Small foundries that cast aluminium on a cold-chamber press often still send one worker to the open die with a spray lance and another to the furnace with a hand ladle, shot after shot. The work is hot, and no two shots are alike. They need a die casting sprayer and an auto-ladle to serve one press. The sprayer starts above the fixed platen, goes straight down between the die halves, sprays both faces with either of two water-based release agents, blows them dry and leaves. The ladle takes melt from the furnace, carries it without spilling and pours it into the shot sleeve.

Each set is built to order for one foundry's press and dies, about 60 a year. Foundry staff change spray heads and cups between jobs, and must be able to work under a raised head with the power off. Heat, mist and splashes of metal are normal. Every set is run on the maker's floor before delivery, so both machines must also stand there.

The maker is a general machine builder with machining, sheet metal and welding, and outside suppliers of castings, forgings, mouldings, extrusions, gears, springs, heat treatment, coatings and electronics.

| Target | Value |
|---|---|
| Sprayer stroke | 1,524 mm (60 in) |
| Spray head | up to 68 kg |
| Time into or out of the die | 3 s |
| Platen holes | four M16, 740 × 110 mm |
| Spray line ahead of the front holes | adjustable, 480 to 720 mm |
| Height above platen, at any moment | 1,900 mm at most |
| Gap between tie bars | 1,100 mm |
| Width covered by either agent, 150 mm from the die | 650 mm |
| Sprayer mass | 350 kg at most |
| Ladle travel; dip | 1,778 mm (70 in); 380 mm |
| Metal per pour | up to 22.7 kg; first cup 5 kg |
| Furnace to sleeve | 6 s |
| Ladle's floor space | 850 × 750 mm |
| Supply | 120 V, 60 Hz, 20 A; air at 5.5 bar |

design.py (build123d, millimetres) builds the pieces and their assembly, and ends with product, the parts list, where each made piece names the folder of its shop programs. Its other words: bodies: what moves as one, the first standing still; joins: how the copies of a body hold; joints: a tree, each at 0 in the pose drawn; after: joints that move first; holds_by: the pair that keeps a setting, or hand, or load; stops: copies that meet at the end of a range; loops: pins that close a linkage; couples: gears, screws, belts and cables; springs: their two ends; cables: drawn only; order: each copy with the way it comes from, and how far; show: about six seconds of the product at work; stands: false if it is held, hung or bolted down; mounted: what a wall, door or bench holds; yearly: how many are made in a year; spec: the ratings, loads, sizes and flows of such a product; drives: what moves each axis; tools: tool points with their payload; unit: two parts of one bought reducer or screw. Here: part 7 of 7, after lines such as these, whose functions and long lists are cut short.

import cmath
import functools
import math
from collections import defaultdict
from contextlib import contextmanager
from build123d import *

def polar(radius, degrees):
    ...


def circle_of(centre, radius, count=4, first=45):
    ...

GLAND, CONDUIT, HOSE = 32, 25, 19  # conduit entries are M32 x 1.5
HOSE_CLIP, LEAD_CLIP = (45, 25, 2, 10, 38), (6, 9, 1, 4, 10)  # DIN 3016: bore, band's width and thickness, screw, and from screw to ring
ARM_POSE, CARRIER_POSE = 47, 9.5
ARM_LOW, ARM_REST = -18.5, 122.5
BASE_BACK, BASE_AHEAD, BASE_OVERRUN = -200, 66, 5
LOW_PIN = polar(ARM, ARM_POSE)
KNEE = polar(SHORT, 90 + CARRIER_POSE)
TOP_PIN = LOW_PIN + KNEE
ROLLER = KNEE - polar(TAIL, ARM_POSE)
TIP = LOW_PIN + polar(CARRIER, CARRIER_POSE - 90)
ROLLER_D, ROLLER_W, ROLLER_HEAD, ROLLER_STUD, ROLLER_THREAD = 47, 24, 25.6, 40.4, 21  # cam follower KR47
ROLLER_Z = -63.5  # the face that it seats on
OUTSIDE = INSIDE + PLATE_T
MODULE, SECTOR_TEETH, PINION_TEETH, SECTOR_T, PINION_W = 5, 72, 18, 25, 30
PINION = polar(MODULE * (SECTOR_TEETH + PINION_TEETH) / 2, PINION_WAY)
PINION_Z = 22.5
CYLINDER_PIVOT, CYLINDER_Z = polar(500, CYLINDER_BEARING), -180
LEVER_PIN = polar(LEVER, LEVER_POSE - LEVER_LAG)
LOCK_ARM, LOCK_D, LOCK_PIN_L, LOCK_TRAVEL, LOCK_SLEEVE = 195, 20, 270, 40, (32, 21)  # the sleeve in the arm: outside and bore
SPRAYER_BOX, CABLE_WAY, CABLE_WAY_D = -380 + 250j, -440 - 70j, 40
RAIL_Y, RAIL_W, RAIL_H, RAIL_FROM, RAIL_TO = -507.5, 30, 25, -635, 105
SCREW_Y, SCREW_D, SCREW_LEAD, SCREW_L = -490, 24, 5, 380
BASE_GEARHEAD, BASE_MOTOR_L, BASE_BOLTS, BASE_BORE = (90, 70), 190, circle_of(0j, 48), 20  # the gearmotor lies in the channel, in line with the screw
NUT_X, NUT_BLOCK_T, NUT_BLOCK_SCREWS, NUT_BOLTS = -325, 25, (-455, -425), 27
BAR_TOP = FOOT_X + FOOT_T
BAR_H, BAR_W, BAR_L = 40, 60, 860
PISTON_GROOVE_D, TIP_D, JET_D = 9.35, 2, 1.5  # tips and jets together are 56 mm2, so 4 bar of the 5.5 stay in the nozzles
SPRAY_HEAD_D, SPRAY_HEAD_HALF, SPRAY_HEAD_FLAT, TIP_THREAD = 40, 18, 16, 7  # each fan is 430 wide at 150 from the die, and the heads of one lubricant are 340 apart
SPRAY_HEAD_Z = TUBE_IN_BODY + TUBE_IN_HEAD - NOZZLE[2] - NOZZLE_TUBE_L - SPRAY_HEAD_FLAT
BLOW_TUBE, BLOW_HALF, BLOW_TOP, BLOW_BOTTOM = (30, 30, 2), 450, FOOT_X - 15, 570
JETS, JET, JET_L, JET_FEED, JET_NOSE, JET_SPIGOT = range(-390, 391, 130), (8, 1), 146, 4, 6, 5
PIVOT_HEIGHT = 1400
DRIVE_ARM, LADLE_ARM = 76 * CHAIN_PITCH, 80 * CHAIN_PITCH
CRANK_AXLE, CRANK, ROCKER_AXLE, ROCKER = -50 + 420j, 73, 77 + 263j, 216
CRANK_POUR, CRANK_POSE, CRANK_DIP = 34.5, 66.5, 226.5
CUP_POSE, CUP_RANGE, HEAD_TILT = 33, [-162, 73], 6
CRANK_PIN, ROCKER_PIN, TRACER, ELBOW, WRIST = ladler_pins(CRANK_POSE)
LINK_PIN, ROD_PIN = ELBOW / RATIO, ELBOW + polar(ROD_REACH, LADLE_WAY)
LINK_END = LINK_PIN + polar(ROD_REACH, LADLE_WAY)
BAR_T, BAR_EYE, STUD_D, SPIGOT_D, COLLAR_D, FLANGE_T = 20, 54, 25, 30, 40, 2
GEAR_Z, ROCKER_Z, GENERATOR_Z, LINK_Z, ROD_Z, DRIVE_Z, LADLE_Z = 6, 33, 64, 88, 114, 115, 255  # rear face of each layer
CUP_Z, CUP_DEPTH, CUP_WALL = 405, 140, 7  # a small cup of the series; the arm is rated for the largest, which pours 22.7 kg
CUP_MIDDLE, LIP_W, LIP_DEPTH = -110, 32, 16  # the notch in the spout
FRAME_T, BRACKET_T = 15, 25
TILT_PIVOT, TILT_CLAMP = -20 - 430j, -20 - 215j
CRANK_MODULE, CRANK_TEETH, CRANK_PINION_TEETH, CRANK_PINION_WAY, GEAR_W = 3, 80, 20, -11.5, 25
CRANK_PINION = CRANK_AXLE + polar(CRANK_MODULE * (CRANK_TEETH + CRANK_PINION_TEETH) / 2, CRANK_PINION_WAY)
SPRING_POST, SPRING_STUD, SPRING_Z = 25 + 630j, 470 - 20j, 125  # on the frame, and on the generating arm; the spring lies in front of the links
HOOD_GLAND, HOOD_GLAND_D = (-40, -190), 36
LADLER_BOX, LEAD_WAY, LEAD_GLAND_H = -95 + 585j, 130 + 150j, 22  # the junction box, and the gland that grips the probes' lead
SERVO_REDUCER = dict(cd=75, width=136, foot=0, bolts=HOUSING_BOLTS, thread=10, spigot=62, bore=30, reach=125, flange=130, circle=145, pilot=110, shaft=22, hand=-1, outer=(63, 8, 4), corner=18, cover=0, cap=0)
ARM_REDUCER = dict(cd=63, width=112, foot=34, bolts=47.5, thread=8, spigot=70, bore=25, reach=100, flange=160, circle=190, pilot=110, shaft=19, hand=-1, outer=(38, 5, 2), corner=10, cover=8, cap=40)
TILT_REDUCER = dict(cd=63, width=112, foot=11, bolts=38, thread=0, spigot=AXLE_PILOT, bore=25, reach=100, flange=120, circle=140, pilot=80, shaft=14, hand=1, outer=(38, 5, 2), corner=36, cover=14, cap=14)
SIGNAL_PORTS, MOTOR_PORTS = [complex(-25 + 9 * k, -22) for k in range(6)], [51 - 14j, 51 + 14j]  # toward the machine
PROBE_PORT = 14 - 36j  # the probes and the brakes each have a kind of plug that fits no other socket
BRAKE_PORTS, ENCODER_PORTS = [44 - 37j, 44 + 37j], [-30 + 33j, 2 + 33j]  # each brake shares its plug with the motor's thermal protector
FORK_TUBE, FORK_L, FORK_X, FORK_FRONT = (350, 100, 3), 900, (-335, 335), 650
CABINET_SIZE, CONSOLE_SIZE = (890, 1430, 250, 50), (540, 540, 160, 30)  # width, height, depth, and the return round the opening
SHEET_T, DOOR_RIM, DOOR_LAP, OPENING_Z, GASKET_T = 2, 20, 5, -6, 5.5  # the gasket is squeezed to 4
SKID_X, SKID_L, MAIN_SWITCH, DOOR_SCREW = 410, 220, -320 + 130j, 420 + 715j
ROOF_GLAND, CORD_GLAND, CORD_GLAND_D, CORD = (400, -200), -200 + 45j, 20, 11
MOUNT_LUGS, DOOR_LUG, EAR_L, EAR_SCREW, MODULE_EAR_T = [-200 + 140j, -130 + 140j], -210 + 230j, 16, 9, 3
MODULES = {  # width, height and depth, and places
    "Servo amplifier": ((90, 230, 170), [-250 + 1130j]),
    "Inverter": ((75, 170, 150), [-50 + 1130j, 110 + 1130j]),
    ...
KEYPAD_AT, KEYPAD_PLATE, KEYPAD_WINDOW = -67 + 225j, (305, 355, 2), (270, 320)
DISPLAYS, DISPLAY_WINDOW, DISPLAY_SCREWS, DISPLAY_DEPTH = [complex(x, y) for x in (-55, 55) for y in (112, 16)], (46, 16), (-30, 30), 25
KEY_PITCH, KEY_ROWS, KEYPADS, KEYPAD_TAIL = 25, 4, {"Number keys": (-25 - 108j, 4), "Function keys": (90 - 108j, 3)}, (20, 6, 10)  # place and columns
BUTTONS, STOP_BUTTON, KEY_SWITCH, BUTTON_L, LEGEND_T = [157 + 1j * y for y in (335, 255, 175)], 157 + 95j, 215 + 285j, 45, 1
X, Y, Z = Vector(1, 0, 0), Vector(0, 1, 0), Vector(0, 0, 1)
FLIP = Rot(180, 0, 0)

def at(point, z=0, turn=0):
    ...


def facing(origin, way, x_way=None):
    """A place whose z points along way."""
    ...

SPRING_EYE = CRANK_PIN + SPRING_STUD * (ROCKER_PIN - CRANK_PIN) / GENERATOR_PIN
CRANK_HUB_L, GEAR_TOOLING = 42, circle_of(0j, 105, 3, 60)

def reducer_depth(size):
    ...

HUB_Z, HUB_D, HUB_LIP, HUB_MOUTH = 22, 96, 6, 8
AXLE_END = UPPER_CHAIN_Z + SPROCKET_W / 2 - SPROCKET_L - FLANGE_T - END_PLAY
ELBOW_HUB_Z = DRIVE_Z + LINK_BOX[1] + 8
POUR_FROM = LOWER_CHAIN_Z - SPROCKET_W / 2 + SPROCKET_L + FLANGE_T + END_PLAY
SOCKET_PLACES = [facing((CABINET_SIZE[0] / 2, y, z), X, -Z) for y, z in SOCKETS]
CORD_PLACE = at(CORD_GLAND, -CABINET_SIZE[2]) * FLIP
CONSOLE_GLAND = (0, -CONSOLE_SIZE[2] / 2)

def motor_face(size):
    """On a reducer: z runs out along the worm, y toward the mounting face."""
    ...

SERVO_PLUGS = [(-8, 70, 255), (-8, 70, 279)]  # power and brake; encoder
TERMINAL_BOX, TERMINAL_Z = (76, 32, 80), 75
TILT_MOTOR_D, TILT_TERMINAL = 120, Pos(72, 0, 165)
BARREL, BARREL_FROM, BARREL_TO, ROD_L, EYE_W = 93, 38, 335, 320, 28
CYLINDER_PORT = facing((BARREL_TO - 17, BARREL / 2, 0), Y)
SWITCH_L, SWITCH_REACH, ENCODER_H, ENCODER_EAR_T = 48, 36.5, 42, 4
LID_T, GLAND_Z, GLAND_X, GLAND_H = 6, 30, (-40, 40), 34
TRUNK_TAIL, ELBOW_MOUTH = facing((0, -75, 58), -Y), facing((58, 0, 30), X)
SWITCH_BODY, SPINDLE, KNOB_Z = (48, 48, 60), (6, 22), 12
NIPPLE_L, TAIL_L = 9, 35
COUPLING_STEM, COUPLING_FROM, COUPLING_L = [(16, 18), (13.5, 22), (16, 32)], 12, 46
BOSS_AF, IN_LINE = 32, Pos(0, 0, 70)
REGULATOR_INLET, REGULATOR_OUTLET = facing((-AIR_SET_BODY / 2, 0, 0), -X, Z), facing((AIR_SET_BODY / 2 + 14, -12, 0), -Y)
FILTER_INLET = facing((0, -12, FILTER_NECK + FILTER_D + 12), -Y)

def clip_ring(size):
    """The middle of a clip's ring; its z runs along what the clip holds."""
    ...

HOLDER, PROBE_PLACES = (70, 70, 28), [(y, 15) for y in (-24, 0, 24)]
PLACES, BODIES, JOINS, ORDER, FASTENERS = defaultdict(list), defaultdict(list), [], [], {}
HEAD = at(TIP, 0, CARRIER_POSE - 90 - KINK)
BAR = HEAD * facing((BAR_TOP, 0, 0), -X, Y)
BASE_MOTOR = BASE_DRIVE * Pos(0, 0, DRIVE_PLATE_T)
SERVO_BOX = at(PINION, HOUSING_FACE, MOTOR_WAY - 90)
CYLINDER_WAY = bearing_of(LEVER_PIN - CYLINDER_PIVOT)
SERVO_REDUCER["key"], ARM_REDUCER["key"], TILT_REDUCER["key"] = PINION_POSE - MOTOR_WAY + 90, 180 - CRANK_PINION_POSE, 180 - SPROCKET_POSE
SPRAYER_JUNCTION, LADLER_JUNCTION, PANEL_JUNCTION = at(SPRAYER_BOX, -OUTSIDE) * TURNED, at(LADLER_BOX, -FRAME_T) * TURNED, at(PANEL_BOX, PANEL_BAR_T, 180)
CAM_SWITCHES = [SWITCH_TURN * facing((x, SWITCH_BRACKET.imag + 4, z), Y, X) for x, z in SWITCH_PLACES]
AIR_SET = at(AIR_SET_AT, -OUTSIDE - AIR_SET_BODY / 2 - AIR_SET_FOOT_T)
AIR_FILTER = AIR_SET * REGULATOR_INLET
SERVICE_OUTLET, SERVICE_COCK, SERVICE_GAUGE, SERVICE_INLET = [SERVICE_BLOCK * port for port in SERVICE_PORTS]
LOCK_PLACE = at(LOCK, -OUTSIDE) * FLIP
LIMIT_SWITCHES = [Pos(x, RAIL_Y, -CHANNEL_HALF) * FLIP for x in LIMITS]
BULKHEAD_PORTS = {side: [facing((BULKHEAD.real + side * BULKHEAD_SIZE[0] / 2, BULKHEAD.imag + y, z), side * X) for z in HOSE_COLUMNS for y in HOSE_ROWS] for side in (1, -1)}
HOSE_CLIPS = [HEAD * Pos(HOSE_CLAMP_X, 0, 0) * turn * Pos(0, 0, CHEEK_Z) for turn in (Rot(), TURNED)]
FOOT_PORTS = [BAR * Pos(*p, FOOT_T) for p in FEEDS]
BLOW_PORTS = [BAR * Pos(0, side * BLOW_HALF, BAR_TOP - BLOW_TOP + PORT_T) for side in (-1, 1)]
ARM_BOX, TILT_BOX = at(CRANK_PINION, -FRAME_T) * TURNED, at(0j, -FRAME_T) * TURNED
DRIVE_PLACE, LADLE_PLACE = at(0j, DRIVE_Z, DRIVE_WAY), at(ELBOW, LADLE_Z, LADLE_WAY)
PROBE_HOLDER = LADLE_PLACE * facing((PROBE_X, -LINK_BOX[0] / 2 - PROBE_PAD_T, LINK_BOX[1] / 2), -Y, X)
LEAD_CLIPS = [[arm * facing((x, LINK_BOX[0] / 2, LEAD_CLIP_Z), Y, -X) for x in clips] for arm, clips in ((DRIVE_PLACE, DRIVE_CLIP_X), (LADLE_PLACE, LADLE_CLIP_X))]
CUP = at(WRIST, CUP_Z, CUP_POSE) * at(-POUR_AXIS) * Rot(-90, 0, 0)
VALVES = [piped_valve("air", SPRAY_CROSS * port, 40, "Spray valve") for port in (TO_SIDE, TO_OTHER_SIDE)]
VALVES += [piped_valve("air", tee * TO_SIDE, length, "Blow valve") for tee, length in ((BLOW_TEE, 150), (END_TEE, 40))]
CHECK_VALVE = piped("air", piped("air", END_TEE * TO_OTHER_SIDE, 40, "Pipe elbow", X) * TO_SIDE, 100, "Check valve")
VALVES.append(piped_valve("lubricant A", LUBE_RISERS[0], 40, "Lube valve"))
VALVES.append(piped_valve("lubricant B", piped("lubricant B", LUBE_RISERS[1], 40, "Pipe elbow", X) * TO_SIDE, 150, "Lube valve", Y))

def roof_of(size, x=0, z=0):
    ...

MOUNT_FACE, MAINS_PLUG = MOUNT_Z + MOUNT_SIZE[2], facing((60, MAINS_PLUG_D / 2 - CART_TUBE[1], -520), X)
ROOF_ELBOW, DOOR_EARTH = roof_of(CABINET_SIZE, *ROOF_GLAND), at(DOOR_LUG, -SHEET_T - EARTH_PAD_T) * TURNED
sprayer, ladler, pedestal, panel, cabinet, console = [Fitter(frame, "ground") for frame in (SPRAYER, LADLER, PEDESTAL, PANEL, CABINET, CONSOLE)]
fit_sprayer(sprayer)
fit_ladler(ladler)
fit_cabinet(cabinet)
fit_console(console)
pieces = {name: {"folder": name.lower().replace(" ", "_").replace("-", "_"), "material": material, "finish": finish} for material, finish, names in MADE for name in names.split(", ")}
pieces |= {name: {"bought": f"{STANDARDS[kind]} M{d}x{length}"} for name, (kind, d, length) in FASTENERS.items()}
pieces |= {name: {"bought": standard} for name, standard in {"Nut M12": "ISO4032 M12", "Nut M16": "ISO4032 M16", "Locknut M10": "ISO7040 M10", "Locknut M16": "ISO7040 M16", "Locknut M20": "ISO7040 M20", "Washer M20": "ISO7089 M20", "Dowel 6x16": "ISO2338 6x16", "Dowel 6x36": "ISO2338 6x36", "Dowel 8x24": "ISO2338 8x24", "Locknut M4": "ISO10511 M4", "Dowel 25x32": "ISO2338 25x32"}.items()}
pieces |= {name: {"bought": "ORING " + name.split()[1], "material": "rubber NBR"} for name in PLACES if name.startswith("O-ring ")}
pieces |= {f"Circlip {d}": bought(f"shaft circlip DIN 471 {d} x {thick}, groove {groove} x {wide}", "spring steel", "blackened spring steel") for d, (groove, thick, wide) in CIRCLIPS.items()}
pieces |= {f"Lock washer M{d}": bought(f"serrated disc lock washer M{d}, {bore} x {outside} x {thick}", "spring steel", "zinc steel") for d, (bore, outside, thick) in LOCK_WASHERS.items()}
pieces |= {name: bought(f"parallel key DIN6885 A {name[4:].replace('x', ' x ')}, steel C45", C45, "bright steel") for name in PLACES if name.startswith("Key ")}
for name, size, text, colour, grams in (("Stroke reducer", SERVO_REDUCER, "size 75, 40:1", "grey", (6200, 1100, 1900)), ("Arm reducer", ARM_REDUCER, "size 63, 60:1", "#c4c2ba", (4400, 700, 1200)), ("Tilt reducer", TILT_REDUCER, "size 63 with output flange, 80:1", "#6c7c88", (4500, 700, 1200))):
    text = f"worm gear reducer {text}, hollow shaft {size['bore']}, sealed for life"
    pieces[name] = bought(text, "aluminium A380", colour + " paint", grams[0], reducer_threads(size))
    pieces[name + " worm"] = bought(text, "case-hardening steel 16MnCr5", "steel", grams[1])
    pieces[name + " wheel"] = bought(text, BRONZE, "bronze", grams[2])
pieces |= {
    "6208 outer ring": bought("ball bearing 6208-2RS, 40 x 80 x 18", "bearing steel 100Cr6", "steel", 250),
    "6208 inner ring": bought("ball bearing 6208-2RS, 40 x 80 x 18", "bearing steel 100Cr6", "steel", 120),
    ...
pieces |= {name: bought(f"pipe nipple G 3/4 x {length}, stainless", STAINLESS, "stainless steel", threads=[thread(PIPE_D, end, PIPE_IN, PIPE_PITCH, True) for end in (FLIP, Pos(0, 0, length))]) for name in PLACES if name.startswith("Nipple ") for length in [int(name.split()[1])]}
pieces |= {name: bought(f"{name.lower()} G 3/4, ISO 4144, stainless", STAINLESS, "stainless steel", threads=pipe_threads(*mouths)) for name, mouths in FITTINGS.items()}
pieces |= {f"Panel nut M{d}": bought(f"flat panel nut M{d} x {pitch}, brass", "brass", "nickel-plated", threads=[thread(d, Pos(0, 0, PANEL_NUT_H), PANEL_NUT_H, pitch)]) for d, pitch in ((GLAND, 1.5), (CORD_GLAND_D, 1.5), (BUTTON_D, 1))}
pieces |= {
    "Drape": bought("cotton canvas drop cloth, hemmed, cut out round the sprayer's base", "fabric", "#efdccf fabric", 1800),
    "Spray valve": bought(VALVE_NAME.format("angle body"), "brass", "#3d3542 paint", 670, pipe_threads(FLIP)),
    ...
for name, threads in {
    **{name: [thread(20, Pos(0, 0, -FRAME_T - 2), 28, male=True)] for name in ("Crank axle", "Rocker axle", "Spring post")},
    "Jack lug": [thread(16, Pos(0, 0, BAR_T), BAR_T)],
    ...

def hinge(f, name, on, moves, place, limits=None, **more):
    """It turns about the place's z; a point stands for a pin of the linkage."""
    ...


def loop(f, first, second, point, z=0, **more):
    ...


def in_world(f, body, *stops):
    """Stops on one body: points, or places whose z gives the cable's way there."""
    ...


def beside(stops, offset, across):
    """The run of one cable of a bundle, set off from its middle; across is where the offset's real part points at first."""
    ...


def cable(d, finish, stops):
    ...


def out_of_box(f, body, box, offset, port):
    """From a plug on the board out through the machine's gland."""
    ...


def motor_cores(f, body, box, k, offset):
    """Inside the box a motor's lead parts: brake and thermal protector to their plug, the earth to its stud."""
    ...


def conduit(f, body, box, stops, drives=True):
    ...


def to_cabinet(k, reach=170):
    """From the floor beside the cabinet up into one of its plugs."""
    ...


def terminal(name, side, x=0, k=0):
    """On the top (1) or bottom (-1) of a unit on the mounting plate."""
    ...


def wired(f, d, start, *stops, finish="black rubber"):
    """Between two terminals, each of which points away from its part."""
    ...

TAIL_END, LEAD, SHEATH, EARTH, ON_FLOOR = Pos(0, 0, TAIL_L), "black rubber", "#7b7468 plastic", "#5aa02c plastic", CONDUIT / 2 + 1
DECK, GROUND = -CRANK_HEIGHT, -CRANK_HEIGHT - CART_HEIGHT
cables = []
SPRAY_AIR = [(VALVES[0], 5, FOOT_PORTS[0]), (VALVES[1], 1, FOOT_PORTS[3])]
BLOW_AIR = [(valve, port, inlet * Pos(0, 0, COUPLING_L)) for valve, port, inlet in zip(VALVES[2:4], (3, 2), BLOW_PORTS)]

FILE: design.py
LUBRICANTS = [(VALVES[5], 4, FOOT_PORTS[1]), (VALVES[4], 0, FOOT_PORTS[2])]  # B and A

# Six hoses arch from the bulkhead to the carrier, one of each kind on each side.
for side, clip, *circuits in zip((1, -1), HOSE_CLIPS, SPRAY_AIR, LUBRICANTS, BLOW_AIR):
    ring = (clip * clip_ring(HOSE_CLIP)).position
    arch = in_world(sprayer, "frame", (100, -290, 62 * side), (135, -20, 74 * side), facing((205, 290, 76 * side), X.rotate(Axis.Z, 64)))
    arch += in_world(sprayer, "carrier", facing((650, 590, 76 * side), X.rotate(Axis.Z, -32)), (750, 330, 80 * side), (ring.X + 26, ring.Y + 125, 76 * side), facing(ring, HEAD.x_axis.direction), (ring.X + 19, ring.Y - 150, 66 * side))
    for (_, port, end), offset in zip(circuits, circle_of(0j, 11.5, 3, 0)):
        cables.append(cable(HOSE, "#2a211d rubber", in_world(sprayer, "frame", BULKHEAD_PORTS[1][port] * TAIL_END) + beside(arch, offset, Vector(sprayer.vector(Z * side))) + in_world(sprayer, "carrier", end * TAIL_END * FLIP)))

# From the valve panel they run under the cart and up to the bulkhead.
supply = in_world(sprayer, "ground", facing((-430, GROUND + 45, 700), -Z), (-650, GROUND + 38, 300), facing((-1080, GROUND + 45, 20), -X), (-1215, GROUND + 190, -20), (-1195, DECK - 130, -40), (-1090, DECK + 45, -45), (-830, DECK + 185, -47))
behind_panel = [[(-112, 400, -85), (-90, 170, -130)], [(-112, 260, -85), (-80, 120, -150)], [(0, 150, -95)], [(85, 240, -95), (40, 110, -165)]]
behind_panel += [[(-95, 265, 5), (-70, 225, -85), (-50, 110, -165)], [(375, 150, 45), (410, 235, -5), (330, 240, -90), (130, 110, -165)]]
for circuits, finish in ((SPRAY_AIR + BLOW_AIR, "#4a3226 rubber"), (LUBRICANTS, "#c2473a rubber")):
    for valve, port, _ in circuits:
        drop = in_world(panel, "ground", valve[0], *behind_panel[VALVES.index(valve)])
        run = beside(supply + in_world(sprayer, "frame", (-450, -345, -30)), polar(20, 60 * port), Z)
        cables.append(cable(HOSE, finish, drop + run + in_world(sprayer, "frame", BULKHEAD_PORTS[-1][port] * TAIL_END * FLIP)))

# The counterbalance's air goes by the service block, the filter and the regulator to the cylinder.
BARB_END = Pos(0, 0, TAIL_L - 7)
feed = in_world(panel, "ground", CHECK_VALVE * IN_LINE * BARB_END, (405, 430, 30), (370, 320, -60), (180, 130, -175)) + beside(supply[:-2], 0j, Z)
feed += in_world(sprayer, "ground", (-1085, DECK + 25, 45), (-900, DECK + 30, 215), (-600, DECK + 18, 290), (-250, DECK + 18, 375), (-20, DECK + 35, 385), SERVICE_INLET * Pos(0, 0, COUPLING_L) * TAIL_END * FLIP)
rise = in_world(sprayer, "ground", SERVICE_OUTLET * TAIL_END, (-190, DECK + 45, 222), (-740, DECK + 30, 215), (-900, DECK + 50, 90), (-890, DECK + 95, -90), (-790, DECK + 160, -125))
rise += in_world(sprayer, "frame", (-600, -450, -132), facing((-512, -375, -134), Y), facing((-512, -60, -134), Y), (-490, 300, -134), (-455, 470, -132))
pull = in_world(sprayer, "frame", AIR_SET * REGULATOR_OUTLET * BARB_END, (-255, 400, -140), (-262, 180, -180))
cables.append(cable(HOSE, "#c2473a rubber", feed))
cables.append(cable(HOSE, "#2a211d rubber", rise + in_world(sprayer, "frame", AIR_FILTER * FILTER_INLET * BARB_END * FLIP)))
cables.append(cable(HOSE, "#2a211d rubber", pull + in_world(sprayer, "barrel", at(CYLINDER_PIVOT, CYLINDER_Z, CYLINDER_WAY) * CYLINDER_PORT * BARB_END * FLIP)))

# Sprayer wiring
down = in_world(sprayer, "frame", facing((-342, 0, -118), -Y), facing((-342, -310, -118), -Y), (-440, -418, -135)) + in_world(sprayer, "ground", (-850, DECK + 140, -150), (-1090, DECK + 25, -150), (-1180, DECK - 170, -130), (-1200, GROUND + 200, 0), (-1290, GROUND + ON_FLOOR, 260))
cables += conduit(sprayer, "frame", SPRAYER_JUNCTION, down + to_cabinet(0))
cables += motor_cores(sprayer, "frame", SPRAYER_JUNCTION, 0, 6.5) + motor_cores(sprayer, "frame", SPRAYER_JUNCTION, 1, -8)
SERVO_FACE = SERVO_BOX * motor_face(SERVO_REDUCER)
crossing = lambda offset: in_world(sprayer, "frame", facing((CABLE_WAY.real + offset.real, 0, -131 + offset.imag), -Y), at(CABLE_WAY + offset, -OUTSIDE), at(CABLE_WAY + offset, OUTSIDE))
for d, offset, port, plug, lane in ((10, 6.5 + 0j, MOTOR_PORTS[0], SERVO_PLUGS[0], -42), (7, 7.5j, ENCODER_PORTS[1], SERVO_PLUGS[1], -56)):
    under = in_world(sprayer, "frame", *[(SERVO_FACE * Pos(lane, 74, z)).position for z in (110, 200)], SERVO_FACE * facing(plug, X))
    cables.append(cable(d, "#d9741e rubber" if d == 10 else "#3a3f3c rubber", out_of_box(sprayer, "frame", SPRAYER_JUNCTION, offset, port) + crossing(offset * 1.5) + under))
for k, (switch, offset) in enumerate(zip(CAM_SWITCHES, (-2 + 1j, -6.5 + 7j, -2 - 4j))):
    run = in_world(sprayer, "frame", (-395, -20 + 8 * k, 110), (-290, 110 + 8 * k, 105), (-170, 112 + 8 * k, 112 + 6 * k), switch * Pos(0, 0, SWITCH_L - SWITCH_REACH) * FLIP)
    cables.append(cable(4, LEAD, out_of_box(sprayer, "frame", SPRAYER_JUNCTION, offset, SIGNAL_PORTS[2 + k]) + crossing(offset * 1.5) + run))
base_ends = [BASE_MOTOR * Pos(0, 0, BASE_MOTOR_L) * FLIP] + [switch * Pos(0, 0, SWITCH_L - SWITCH_REACH) * FLIP for switch in LIMIT_SWITCHES]
base_runs = [[(-760, -405, -70), (-845, -445, -25)], [(-700, -415, -190), (-640, -480, -215)], [(-690, -405, -200), (-560, -470, -225), (-150, -500, -215)]]
for k, (d, offset, run, end) in enumerate(zip((7, 4, 4), (-8 + 0j, -6 - 7.5j, 1 - 9j), base_runs, base_ends)):
    slack = in_world(sprayer, "frame", (-412 - 8 * k, 20, -112), (-408 - 8 * k, -140, -106), (-412 - 8 * k, -300, -108), (-490, -392 - 5 * k, -108 - 8 * k), (-570, -414 - 3 * k, -112 - 14 * k))
    cables.append(cable(d, LEAD, out_of_box(sprayer, "frame", SPRAYER_JUNCTION, offset, SIGNAL_PORTS[k - 1] if k else MOTOR_PORTS[1]) + slack + in_world(sprayer, "ground", *run, end)))

# Ladler wiring; the rest of the conduit lies coiled on the stand.
FORK_TOP = FORK_TUBE[1] - PIVOT_HEIGHT + CONDUIT / 2 + 1
rise = in_world(ladler, "head", (-52, 413, -118), facing((HOOD_GLAND[0], 505, HOOD_GLAND[1]), Y), facing((HOOD_GLAND[0], 690, HOOD_GLAND[1]), Y), (-150, 840, -200), (-320, 750, -245), (-430, 480, -270), (-470, 50, -270))
coil = [(20 + p.real, FORK_TOP + 3.4 * (k + 1), 370 + p.imag) for k in range(25) for p in [polar(300 - 2 * k, -60 + 45 * k)]]
loops = in_world(ladler, "ground", (-470, -430, -270), (-480, -1050, -280), (-510, -1330, -420), (-560, -1150, -570), (-380, -900, -520), (100, -835, -450), (520, -950, -450), (700, -1170, -360), (600, FORK_TOP + 15, -40), (330, FORK_TOP + 8, 40), *coil, (0, FORK_TOP + 115, 60), (-330, FORK_TOP + 50, 20), (-380, FORK_TOP + 12, -230), (-390, ON_FLOOR - PIVOT_HEIGHT, -560))
behind_cart = in_world(sprayer, "ground", *[(x, GROUND + ON_FLOOR, z) for x, z in ((2050, -1180), (1600, -1340), (0, -1300), (-1000, -900), (-1340, -100))])
cables += conduit(ladler, "head", LADLER_JUNCTION, rise + loops + behind_cart + to_cabinet(1))
cables += motor_cores(ladler, "head", LADLER_JUNCTION, 0, 6.5) + motor_cores(ladler, "head", LADLER_JUNCTION, 1, 7.5j)
ARM_FACE, TILT_FACE = ARM_BOX * motor_face(ARM_REDUCER), TILT_BOX * motor_face(TILT_REDUCER)
arm_terminal = ARM_FACE * facing((TERMINAL_BOX[0] / 2, -ARM_REDUCER["flange"] / 2 - 16, TERMINAL_Z), -X)
encoder_of = lambda point, size: facing((point.real - 29, point.imag, -FRAME_T - reducer_depth(size) - 24), X)
for d, offset, port, run in (
    (10, 6.5 + 0j, MOTOR_PORTS[0], [(-140, 440, -85), (-125, 505, -130), (-30, 560, -135), (55, 565, -190), arm_terminal]),
    (8, 7.5j, MOTOR_PORTS[1], [(-140, 385, -66), TILT_FACE * TILT_TERMINAL * Pos(3, 0, 0) * FLIP]),
    (6, -7 + 3j, ENCODER_PORTS[1], [(-120, 450, -75), (-85, 490, -115), (-10, 455, -150), (25, 398, -183), encoder_of(CRANK_PINION, ARM_REDUCER)]),
    (6, -7 - 4j, ENCODER_PORTS[0], [(-145, 380, -45), (-168, 250, -70), (-148, 110, -135), (-98, 25, -162), encoder_of(0j, TILT_REDUCER)]),
):
    cables.append(cable(d, LEAD, out_of_box(ladler, "head", LADLER_JUNCTION, offset, port) + in_world(ladler, "head", *run)))
on_arm = lambda place, *points: [(place * Pos(p)).position for p in points]
clipped = [[clip * clip_ring(LEAD_CLIP) * FLIP for clip in clips] for clips in LEAD_CLIPS]
SPARE_LOOP = [((540, 60, 50), X), ((600, 120, 53), Y), ((540, 180, 56), -X), ((480, 120, 59), -Y), ((540, 60, 62), X)]
probes = out_of_box(ladler, "head", LADLER_JUNCTION, 1 - 8j, PROBE_PORT) + in_world(ladler, "head", (-100, 405, -35), (0, 378, -30), (32, 290, -28), (60, 230, -32), (112, 178, -52), at(LEAD_WAY, -FRAME_T), at(LEAD_WAY, LEAD_GLAND_H))
# A free loop of 390 crosses the shoulder, where gland and first clip are 190 to 250 apart.
probes += in_world(ladler, "head", (132, 158, 85), (118, 188, 165), (72, 148, 208))
probes += in_world(ladler, "drive arm", *clipped[0][:2], *[DRIVE_PLACE * facing(*stop) for stop in SPARE_LOOP], clipped[0][2], DRIVE_PLACE * facing((DRIVE_ARM - 60, 62, 56), X), *on_arm(DRIVE_PLACE, (DRIVE_ARM + 45, 55, 80), (DRIVE_ARM + 65, -20, 100)))
probes += in_world(ladler, "ladle arm", *on_arm(LADLE_PLACE, (110, 64, -2)), *clipped[1], *on_arm(LADLE_PLACE, (745, 58, 65), (765, 20, 68), (772, -55, 67), (795, -76, 48)), PROBE_HOLDER * facing((-HOLDER[0] / 2, PROBE_PLACES[2][0] / 2, PROBE_PLACES[0][1]), X))
cables.append(cable(6, "stainless steel", probes))  # furnace cable: three nickel cores (common, main, backup) in mica and glass fibre under a stainless braid, 450 C

# Valve panel wiring
down = in_world(panel, "ground", (-445, 440, 20), (-430, 470, -70), (-440, 340, -150), (-500, 70, -170), (-680, ON_FLOOR, -250))
cables += conduit(panel, "ground", PANEL_JUNCTION, down + to_cabinet(2), drives=False)
to_coils = [[(-200, 610, 90), (-30, 610, 100), (5, 560, 106)], [(-290, 470, 120), (-235, 370, 110)], [(-190, 440, 160), (-110, 270, 150)], [(-130, 460, 175), (-30, 360, 135)]]
to_coils += [[(-160, 400, 190), (-20, 150, 175), (0, 130, 125)], [(-110, 440, 200), (130, 250, 200), (225, 185, 150)]]
for k, ((_, socket), offset, run) in enumerate(zip(VALVES, circle_of(0j, 7, 6, 0), to_coils)):
    over = [(-520 + offset.real, 450 + 6 * k, 55), (-400, 535 + 5 * k, 100 + 4 * k), (-310, 530 + 5 * k, 112 + 6 * k)]
    cables.append(cable(5, "#b08a5e rubber", out_of_box(panel, "ground", PANEL_JUNCTION, offset, SIGNAL_PORTS[k]) + in_world(panel, "ground", *over, *run, socket * FLIP)))

# Cabinet wiring; each lead has all the cores of its circuit
lug_end = lambda place: place * facing((0, -14, 2.2), -Y)
switch_body = at(MAIN_SWITCH, -SHEET_T - SWITCH_BODY[2])
inside = [socket * Pos(0, 0, -10) * FLIP for socket in SOCKET_PLACES]
cord = [(-60, -44, -500), (-190, -10, -400), CORD_PLACE * Pos(0, 0, LEAD_GLAND_H + 4) * FLIP, CORD_PLACE * Pos(0, 0, -8) * FLIP, (-250, 75, -160)]
drives = [("Servo amplifier", 0), ("Inverter", 0), ("Inverter", 1)]
cables += [
    wired(cabinet, CORD, MAINS_PLUG * FLIP, *cord, switch_body * FLIP),
    wired(cabinet, 3, CORD_PLACE * Pos(0, 0, -8) * FLIP, (-200, 75, -208), lug_end(at(MOUNT_LUGS[0], MOUNT_FACE)), finish=EARTH),
    wired(cabinet, 3, lug_end(at(MOUNT_LUGS[1], MOUNT_FACE)), (-140, 85, -170), (-195, 130, -60), lug_end(DOOR_EARTH), finish=EARTH),
    wired(cabinet, 8, switch_body * facing((0, SWITCH_BODY[1] / 2, 15), Y), (-312, 235, -110), terminal("Circuit breaker", -1)),
    wired(cabinet, 8, terminal("Circuit breaker", 1, 8), (-225, 480, -185), terminal("Contactor", 1, -10)),
    wired(cabinet, 6, terminal("Circuit breaker", 1, -8), terminal("Power supply", -1)),
    wired(cabinet, 6, terminal("Power supply", 1), (-200, 890, -185), terminal("Controller", 1, -110)),
    wired(cabinet, 6, terminal("Contactor", -1, 16), (-20, 270, -185), terminal("Reversing relay", -1)),
    wired(cabinet, 4, terminal("Controller", -1, -110), terminal("Contactor", 1, 10)),
    wired(cabinet, 4, terminal("Controller", -1, -30), terminal("Reversing relay", 1, -15)),
    wired(cabinet, 6, terminal("Reversing relay", 1, 15), (200, 545, -160), inside[0] * Pos(0, 9, 0)),
    wired(cabinet, 12, terminal("Controller", 1, 110), (300, 1000, -195), ROOF_ELBOW * Pos(0, 0, -8) * FLIP),
]
for k, (name, copy) in enumerate(drives):
    x, feed = MODULES[name][1][copy].real, -166 + 11 * k
    cables.append(wired(cabinet, 8, terminal("Contactor", -1, feed + 150), (feed, 290, -140), (feed, 360, -95), ((feed + x) / 2, 800, -100), terminal(name, -1, -15, copy)))
    cables.append(wired(cabinet, 6, terminal("Controller", 1, -70 + 60 * k), terminal(name, -1, 15, copy)))
    socket = inside[min(k, 1)] * Pos(*((-9, 0), (0, -9), (0, 9))[k], 0)
    cables.append(wired(cabinet, 10 - 2 * bool(k), terminal(name, 1, 0, copy), (x + 70, 1330 - 25 * k, -160), (240 + 20 * k, 1230, -130), (300 + 14 * k, 820, -140), socket))
for k, socket in enumerate(inside):
    cables.append(wired(cabinet, 9, terminal("Controller", -1, (70, 110, 30)[k]), (230, (600, 640, 510)[k], socket.position.Z), socket))

# Console wiring: its conduit hangs in a loop beside the cabinet.
mouth = roof_of(CONSOLE_SIZE, *CONSOLE_GLAND)
hang = [(150, 2140, -125), (345, 2020, -125), (450, 1740, -105), (520, 1420, -70), (565, 900, -30), (560, 290, -20), (555, 150, -135), (560, 290, -255), (590, 950, -265), (620, 1260, -235), (560, 1430, -205)]
cables.append(cable(CONDUIT, "#9a9088 plastic", in_world(console, "ground", mouth * Pos(0, 0, -8), mouth * Pos(0, 0, GLAND_H)) + in_world(cabinet, "ground", *hang, ROOF_ELBOW * ELBOW_MOUTH * FLIP)))
backs = [at(KEYPAD_AT + p, -DISPLAY_DEPTH) for p in DISPLAYS] + [at(KEYPAD_AT + p, KEYPAD_PLATE[2] - KEYPAD_TAIL[2]) for p, _ in KEYPADS.values()]
backs += [at(p, LEGEND_T - BUTTON_L) for p in (*BUTTONS, STOP_BUTTON)] + [at(KEY_SWITCH, -BUTTON_L)]
for k, (back, offset) in enumerate(zip(backs, circle_of(0j, 9, len(backs), 0))):
    cables.append(wired(console, 4, mouth * at(offset, -8) * FLIP, (0.8 * back.position.X, back.position.Y + 60, -90 - 4 * k), back * FLIP))

# Supply rails: 120 V, 60 Hz, 20 A come by the cord, the main switch and the breaker to the 24 V supply, and by the contactor to the drives; each conduit has a keyed plug on the cabinet's side.
#   Servo amplifier, 160 V bus, 10 A, 20 A peak: sprayer conduit, terminal board (two 23 A contacts a phase), orange lead, servo motor.
#   Two inverters, 230 V three-phase, 3.4 A and 1.9 A: ladler conduit, terminal board, leads to the arm and tilt motors.
#   Reversing relay, 120 V, 1.6 A: sprayer conduit, terminal board, lead to the base gearmotor.
#   The sprayer and the ladler work in turn, so their peaks don't add.
#   24 V DC, 5 A, fused 3 A on each board: the controller, the console's displays, keys and buttons, three cam switches, two base switches and the level probes.
#   Level probes: 24 V through 470 ohms to the common rod, through the melt to the main and the backup rod, and back to an input each.
#   Outputs, from the same 24 V and each fused: six valve coils (0.33 A each, one channel of the controller each) and three brakes (0.8 A at most, from their drives, in their motors' leads).
#   Three encoders: six cores each (supply, data and clock pairs), straight through the boards to their drives' feedback inputs.
#   Four thermal protectors: two cores in each motor's lead, on the brake's plug, to the trip input of its drive.
#   Earth: the cord's green wire goes to the mounting plate and on to the door; one from each conduit and from each motor's lead goes to a stud in the box, which is screwed to the machine's frame; no earth crosses a board.
#   The stop button on the console lies in the contactor's coil circuit: the drives go dead, the brakes set and the valves shut.

product = {
    "name": "Die casting sprayer and auto-ladle",
    "yearly": 60,
    "pieces": pieces,
    "bodies": dict(BODIES),
    "joins": JOINS,  # the "solder" of the blow tubes and their jets is a silver braze by torch
    "joints": [
        {"name": "base", "type": "slide", "on": "ground", "moves": "frame", "at": sprayer.point(Pos(NUT_X, RAIL_Y, 0)), "axis": sprayer.vector(X), "range": [BASE_BACK, BASE_AHEAD], "after": {"stroke": ARM_REST - ARM_POSE}},  # it moves only with the head out of the die; no lock but the controller's makes it wait
        hinge(sprayer, "lead screw", "ground", "lead screw", BASE_MOTOR),
        hinge(sprayer, "stroke", "frame", "control arm", 0j, [ARM_LOW - ARM_POSE, ARM_REST - ARM_POSE]),
        hinge(sprayer, "pinion", "frame", "pinion", at(PINION, PINION_Z)),
        hinge(sprayer, "servo rotor", "frame", "servo rotor", SERVO_BOX * motor_face(SERVO_REDUCER)),
        hinge(sprayer, "short links", "frame", "short links", 0j),
        hinge(sprayer, "knee", "short links", "main link", KNEE),
        hinge(sprayer, "carrier", "control arm", "carrier", LOW_PIN),
        hinge(sprayer, "cylinder pivot", "frame", "barrel", at(CYLINDER_PIVOT, CYLINDER_Z)),
        {"name": "cylinder", "type": "slide", "on": "barrel", "moves": "piston rod", "at": sprayer.point(at(CYLINDER_PIVOT + polar(BARREL_TO, CYLINDER_WAY), CYLINDER_Z)), "axis": sprayer.vector(X.rotate(Axis.Z, CYLINDER_WAY))},
        {"name": "parking lock", "type": "slide", "on": "frame", "moves": "lock pin", "at": sprayer.point(LOCK_PLACE), "axis": sprayer.vector(Z), "range": [0, LOCK_TRAVEL], "after": {"stroke": ARM_REST - ARM_POSE}, "holds_by": ["O-ring 17x2-1", "Lock guide-1"]},
        hinge(ladler, "head tilt", "ground", "head", at(TILT_PIVOT, -FRAME_T / 2), [-HEAD_TILT, HEAD_TILT], holds_by=["Washer M20-5", "Head frame-1"]),
        hinge(ladler, "travel", "head", "crank", at(CRANK_AXLE, GEAR_Z + CRANK_HUB_L / 2), [CRANK_POUR - CRANK_POSE, CRANK_DIP - CRANK_POSE], after={"head tilt": 0}),  # it runs at any tilt once the head is clamped
        hinge(ladler, "crank pinion", "head", "crank pinion", ARM_BOX),
        hinge(ladler, "arm rotor", "head", "arm rotor", ARM_BOX * motor_face(ARM_REDUCER)),
        hinge(ladler, "rocker", "head", "rocker", at(ROCKER_AXLE, ROCKER_Z + BAR_T / 2)),
        hinge(ladler, "crank pin", "crank", "generating arm", at(CRANK_PIN, GENERATOR_Z + BAR_T / 2)),
        hinge(ladler, "shoulder", "head", "drive arm", at(0j, (HUB_Z + DRIVE_Z) / 2)),
        hinge(ladler, "elbow", "drive arm", "ladle arm", at(ELBOW, (ELBOW_HUB_Z + LADLE_Z) / 2)),
        hinge(ladler, "link pin", "drive arm", "tracer link", at(LINK_PIN, LINK_Z + BAR_T / 2)),
        hinge(ladler, "rod pin", "ladle arm", "support rod", at(ROD_PIN, ROD_Z + BAR_T / 2)),
        hinge(ladler, "pour", "ladle arm", "cup", at(WRIST, POUR_FROM + BAR_T), CUP_RANGE),
        hinge(ladler, "elbow shaft", "ladle arm", "elbow shaft", at(ELBOW, ELBOW_HUB_Z + BAR_T)),
        hinge(ladler, "tilt shaft", "drive arm", "tilt shaft", at(0j, AXLE_END)),
        hinge(ladler, "tilt rotor", "head", "tilt rotor", TILT_BOX * motor_face(TILT_REDUCER)),
    ],
    "stops": [{"joint": "head tilt", "at": side * HEAD_TILT, "between": ["Head frame-1", bolt]} for side, bolt in ((-1, "Hex bolt M16x110-1"), (1, "Hex bolt M16x110-2"))]
    + [{"joint": "parking lock", "at": end, "between": ["Lock pin-1", "Cap screw M5x10-1"]} for end in (0, LOCK_TRAVEL)],
    "loops": [
        loop(sprayer, "main link", "carrier", TOP_PIN),
        loop(sprayer, "frame", "main link", ROLLER, ROLLER_Z - ROLLER_HEAD / 2, type="slot", along=sprayer.vector(Y)),
        loop(sprayer, "control arm", "piston rod", LEVER_PIN, CYLINDER_Z),
        loop(ladler, "rocker", "generating arm", ROCKER_PIN, GENERATOR_Z + BAR_T / 2),
        loop(ladler, "tracer link", "generating arm", TRACER, LINK_Z + BAR_T / 2),
        loop(ladler, "support rod", "tracer link", LINK_END, ROD_Z + BAR_T / 2),
    ],
    "couples": [
        {"follows": "lead screw", "drive": "base", "ratio": 360 / SCREW_LEAD, "between": ["Lead screw-1", "Lead nut-1"], "unit": True},
        {"follows": "pinion", "drive": "stroke", "ratio": -SECTOR_TEETH / PINION_TEETH, "between": ["Pinion-1", "Sector gear-1"]},
        {"follows": "servo rotor", "drive": "pinion", "ratio": 40, "between": ["Stroke reducer worm-1", "Stroke reducer wheel-1"], "unit": True},
        {"follows": "crank pinion", "drive": "travel", "ratio": CRANK_TEETH / CRANK_PINION_TEETH, "between": ["Crank pinion-1", "Crank gear-1"]},
        {"follows": "arm rotor", "drive": "crank pinion", "ratio": 60, "between": ["Arm reducer worm-1", "Arm reducer wheel-1"], "unit": True},
        {"follows": "elbow shaft", "drive": "pour", "between": ["Sprocket-3", "Sprocket-4"], "belt": "Lower chain-1"},
        {"follows": "tilt shaft", "drive": "elbow shaft", "between": ["Sprocket-1", "Sprocket-2"], "belt": "Upper chain-1"},
        {"follows": "tilt rotor", "drive": "tilt shaft", "ratio": 80, "between": ["Tilt reducer worm-1", "Tilt reducer wheel-1"], "unit": True},
    ],
    "springs": [{"copy": "Balance spring-1", "from": ["head", ladler.point(at(SPRING_POST, SPRING_Z))], "to": ["generating arm", ladler.point(at(SPRING_EYE, SPRING_Z))]}],
    "drives": [
        {"joint": "stroke", "by": ["Servo motor-1", "Servo rotor-1"], "rated": 880, "peak": 1500, "speed": 75, "brake": True},  # 7.2 N m x 40 x 4 at 77 %; the air cylinder adds up to 180
        {"joint": "base", "by": ["Base gearmotor-1", "Base output-1"], "rated": 2400, "peak": 4000, "speed": 7.5, "brake": False},  # 6 N m on a self-locking screw
        {"joint": "travel", "by": ["Arm motor-1", "Arm rotor-1"], "rated": 500, "peak": 900, "speed": 44, "brake": True},  # the reducer bears 130 N m, x 4 at 97 %; the motor could give 620
        {"joint": "pour", "by": ["Tilt motor-1", "Tilt rotor-1"], "rated": 95, "peak": 150, "speed": 131, "brake": True, "with": "travel"},  # 2.0 N m x 80 at 60 %; the self-locking reducer bears 120
    ],
    "tools": [{"on": "Manifold bar-1", "at": sprayer.point(at(TIP)), "payload_kg": 68}, {"on": "Cup-1", "at": ladler.point(CUP * Pos(35, CUP_MIDDLE, -CUP_DEPTH / 2)), "payload_kg": 22.7}],
    "cables": cables,
    "order": ORDER,
    "show": [
        {"move": {"head tilt": 0, "base": 60, "stroke": 75, "travel": 130, "pour": -147}, "seconds": 1.8},
        {"move": {"head tilt": 0, "base": 60, "stroke": 75, "travel": 60, "pour": -87}, "seconds": 0.6},
        {"move": {"head tilt": 0, "base": 60, "stroke": 75, "travel": 20, "pour": -51}, "seconds": 0.4},
        {"move": {"head tilt": 0, "base": 60, "stroke": 75, "travel": -32, "pour": -33}, "seconds": 0.6},
        {"move": {"head tilt": 0, "base": 60, "stroke": 75, "travel": -32, "pour": 68}, "seconds": 1},
        {"move": {"head tilt": 0, "base": 0, "stroke": 75, "travel": 40, "pour": -12}, "seconds": 0.8},
        {"move": {"head tilt": 0, "base": 0, "stroke": 0, "travel": 0, "pour": 0}, "seconds": 1.4},
    ],
    # Only the pedestal is anchored. Cart, shipping stand and cabinet stand by their own weight on the same floor, and so does the valve panel, which is fixed to the press in service
    "stands": False,
    "mounted": [*(f"Cart leg-{k}" for k in (1, 2, 3, 4)), "Fork tube-1", "Fork tube-2", "Pedestal plate-1", "Panel post-1", "Panel post-2", "Cabinet skid-1", "Cabinet skid-2"],

    "spec": {
        "grams": 955000,
        "volts": 120,
        "flows": [
            {"of": "air", "bar": 5.5, "in": sprayer.point(FOOT_PORTS[0]), "out": sprayer.point(BAR * Pos(SPRAY_HEAD_HALF, 0, SPRAY_HEAD_Z - BAR_H)), "bore": 4},
            {"of": "air", "bar": 5.5, "in": sprayer.point(BLOW_PORTS[0]), "out": sprayer.point(BAR * Pos(JET_L / 2 + JET_NOSE - 2, 0, BAR_TOP - BLOW_BOTTOM)), "bore": JET_D},
        ],
        "work": [
            {"drive": "stroke", "by": "motor", "out": "stroke", "travel": ARM_REST - ARM_LOW, "newtons": 540000, "rated": 880000},  # 68 kg at rest, where the head rises fastest
            {"drive": "travel", "by": "motor", "out": "travel", "travel": CRANK_DIP - CRANK_POUR, "newtons": 100000, "rated": 500000},  # 22.7 kg lifted out of the furnace; with the arms' weight and the spring, the crank takes 205 N m at most
        ],
    },
}
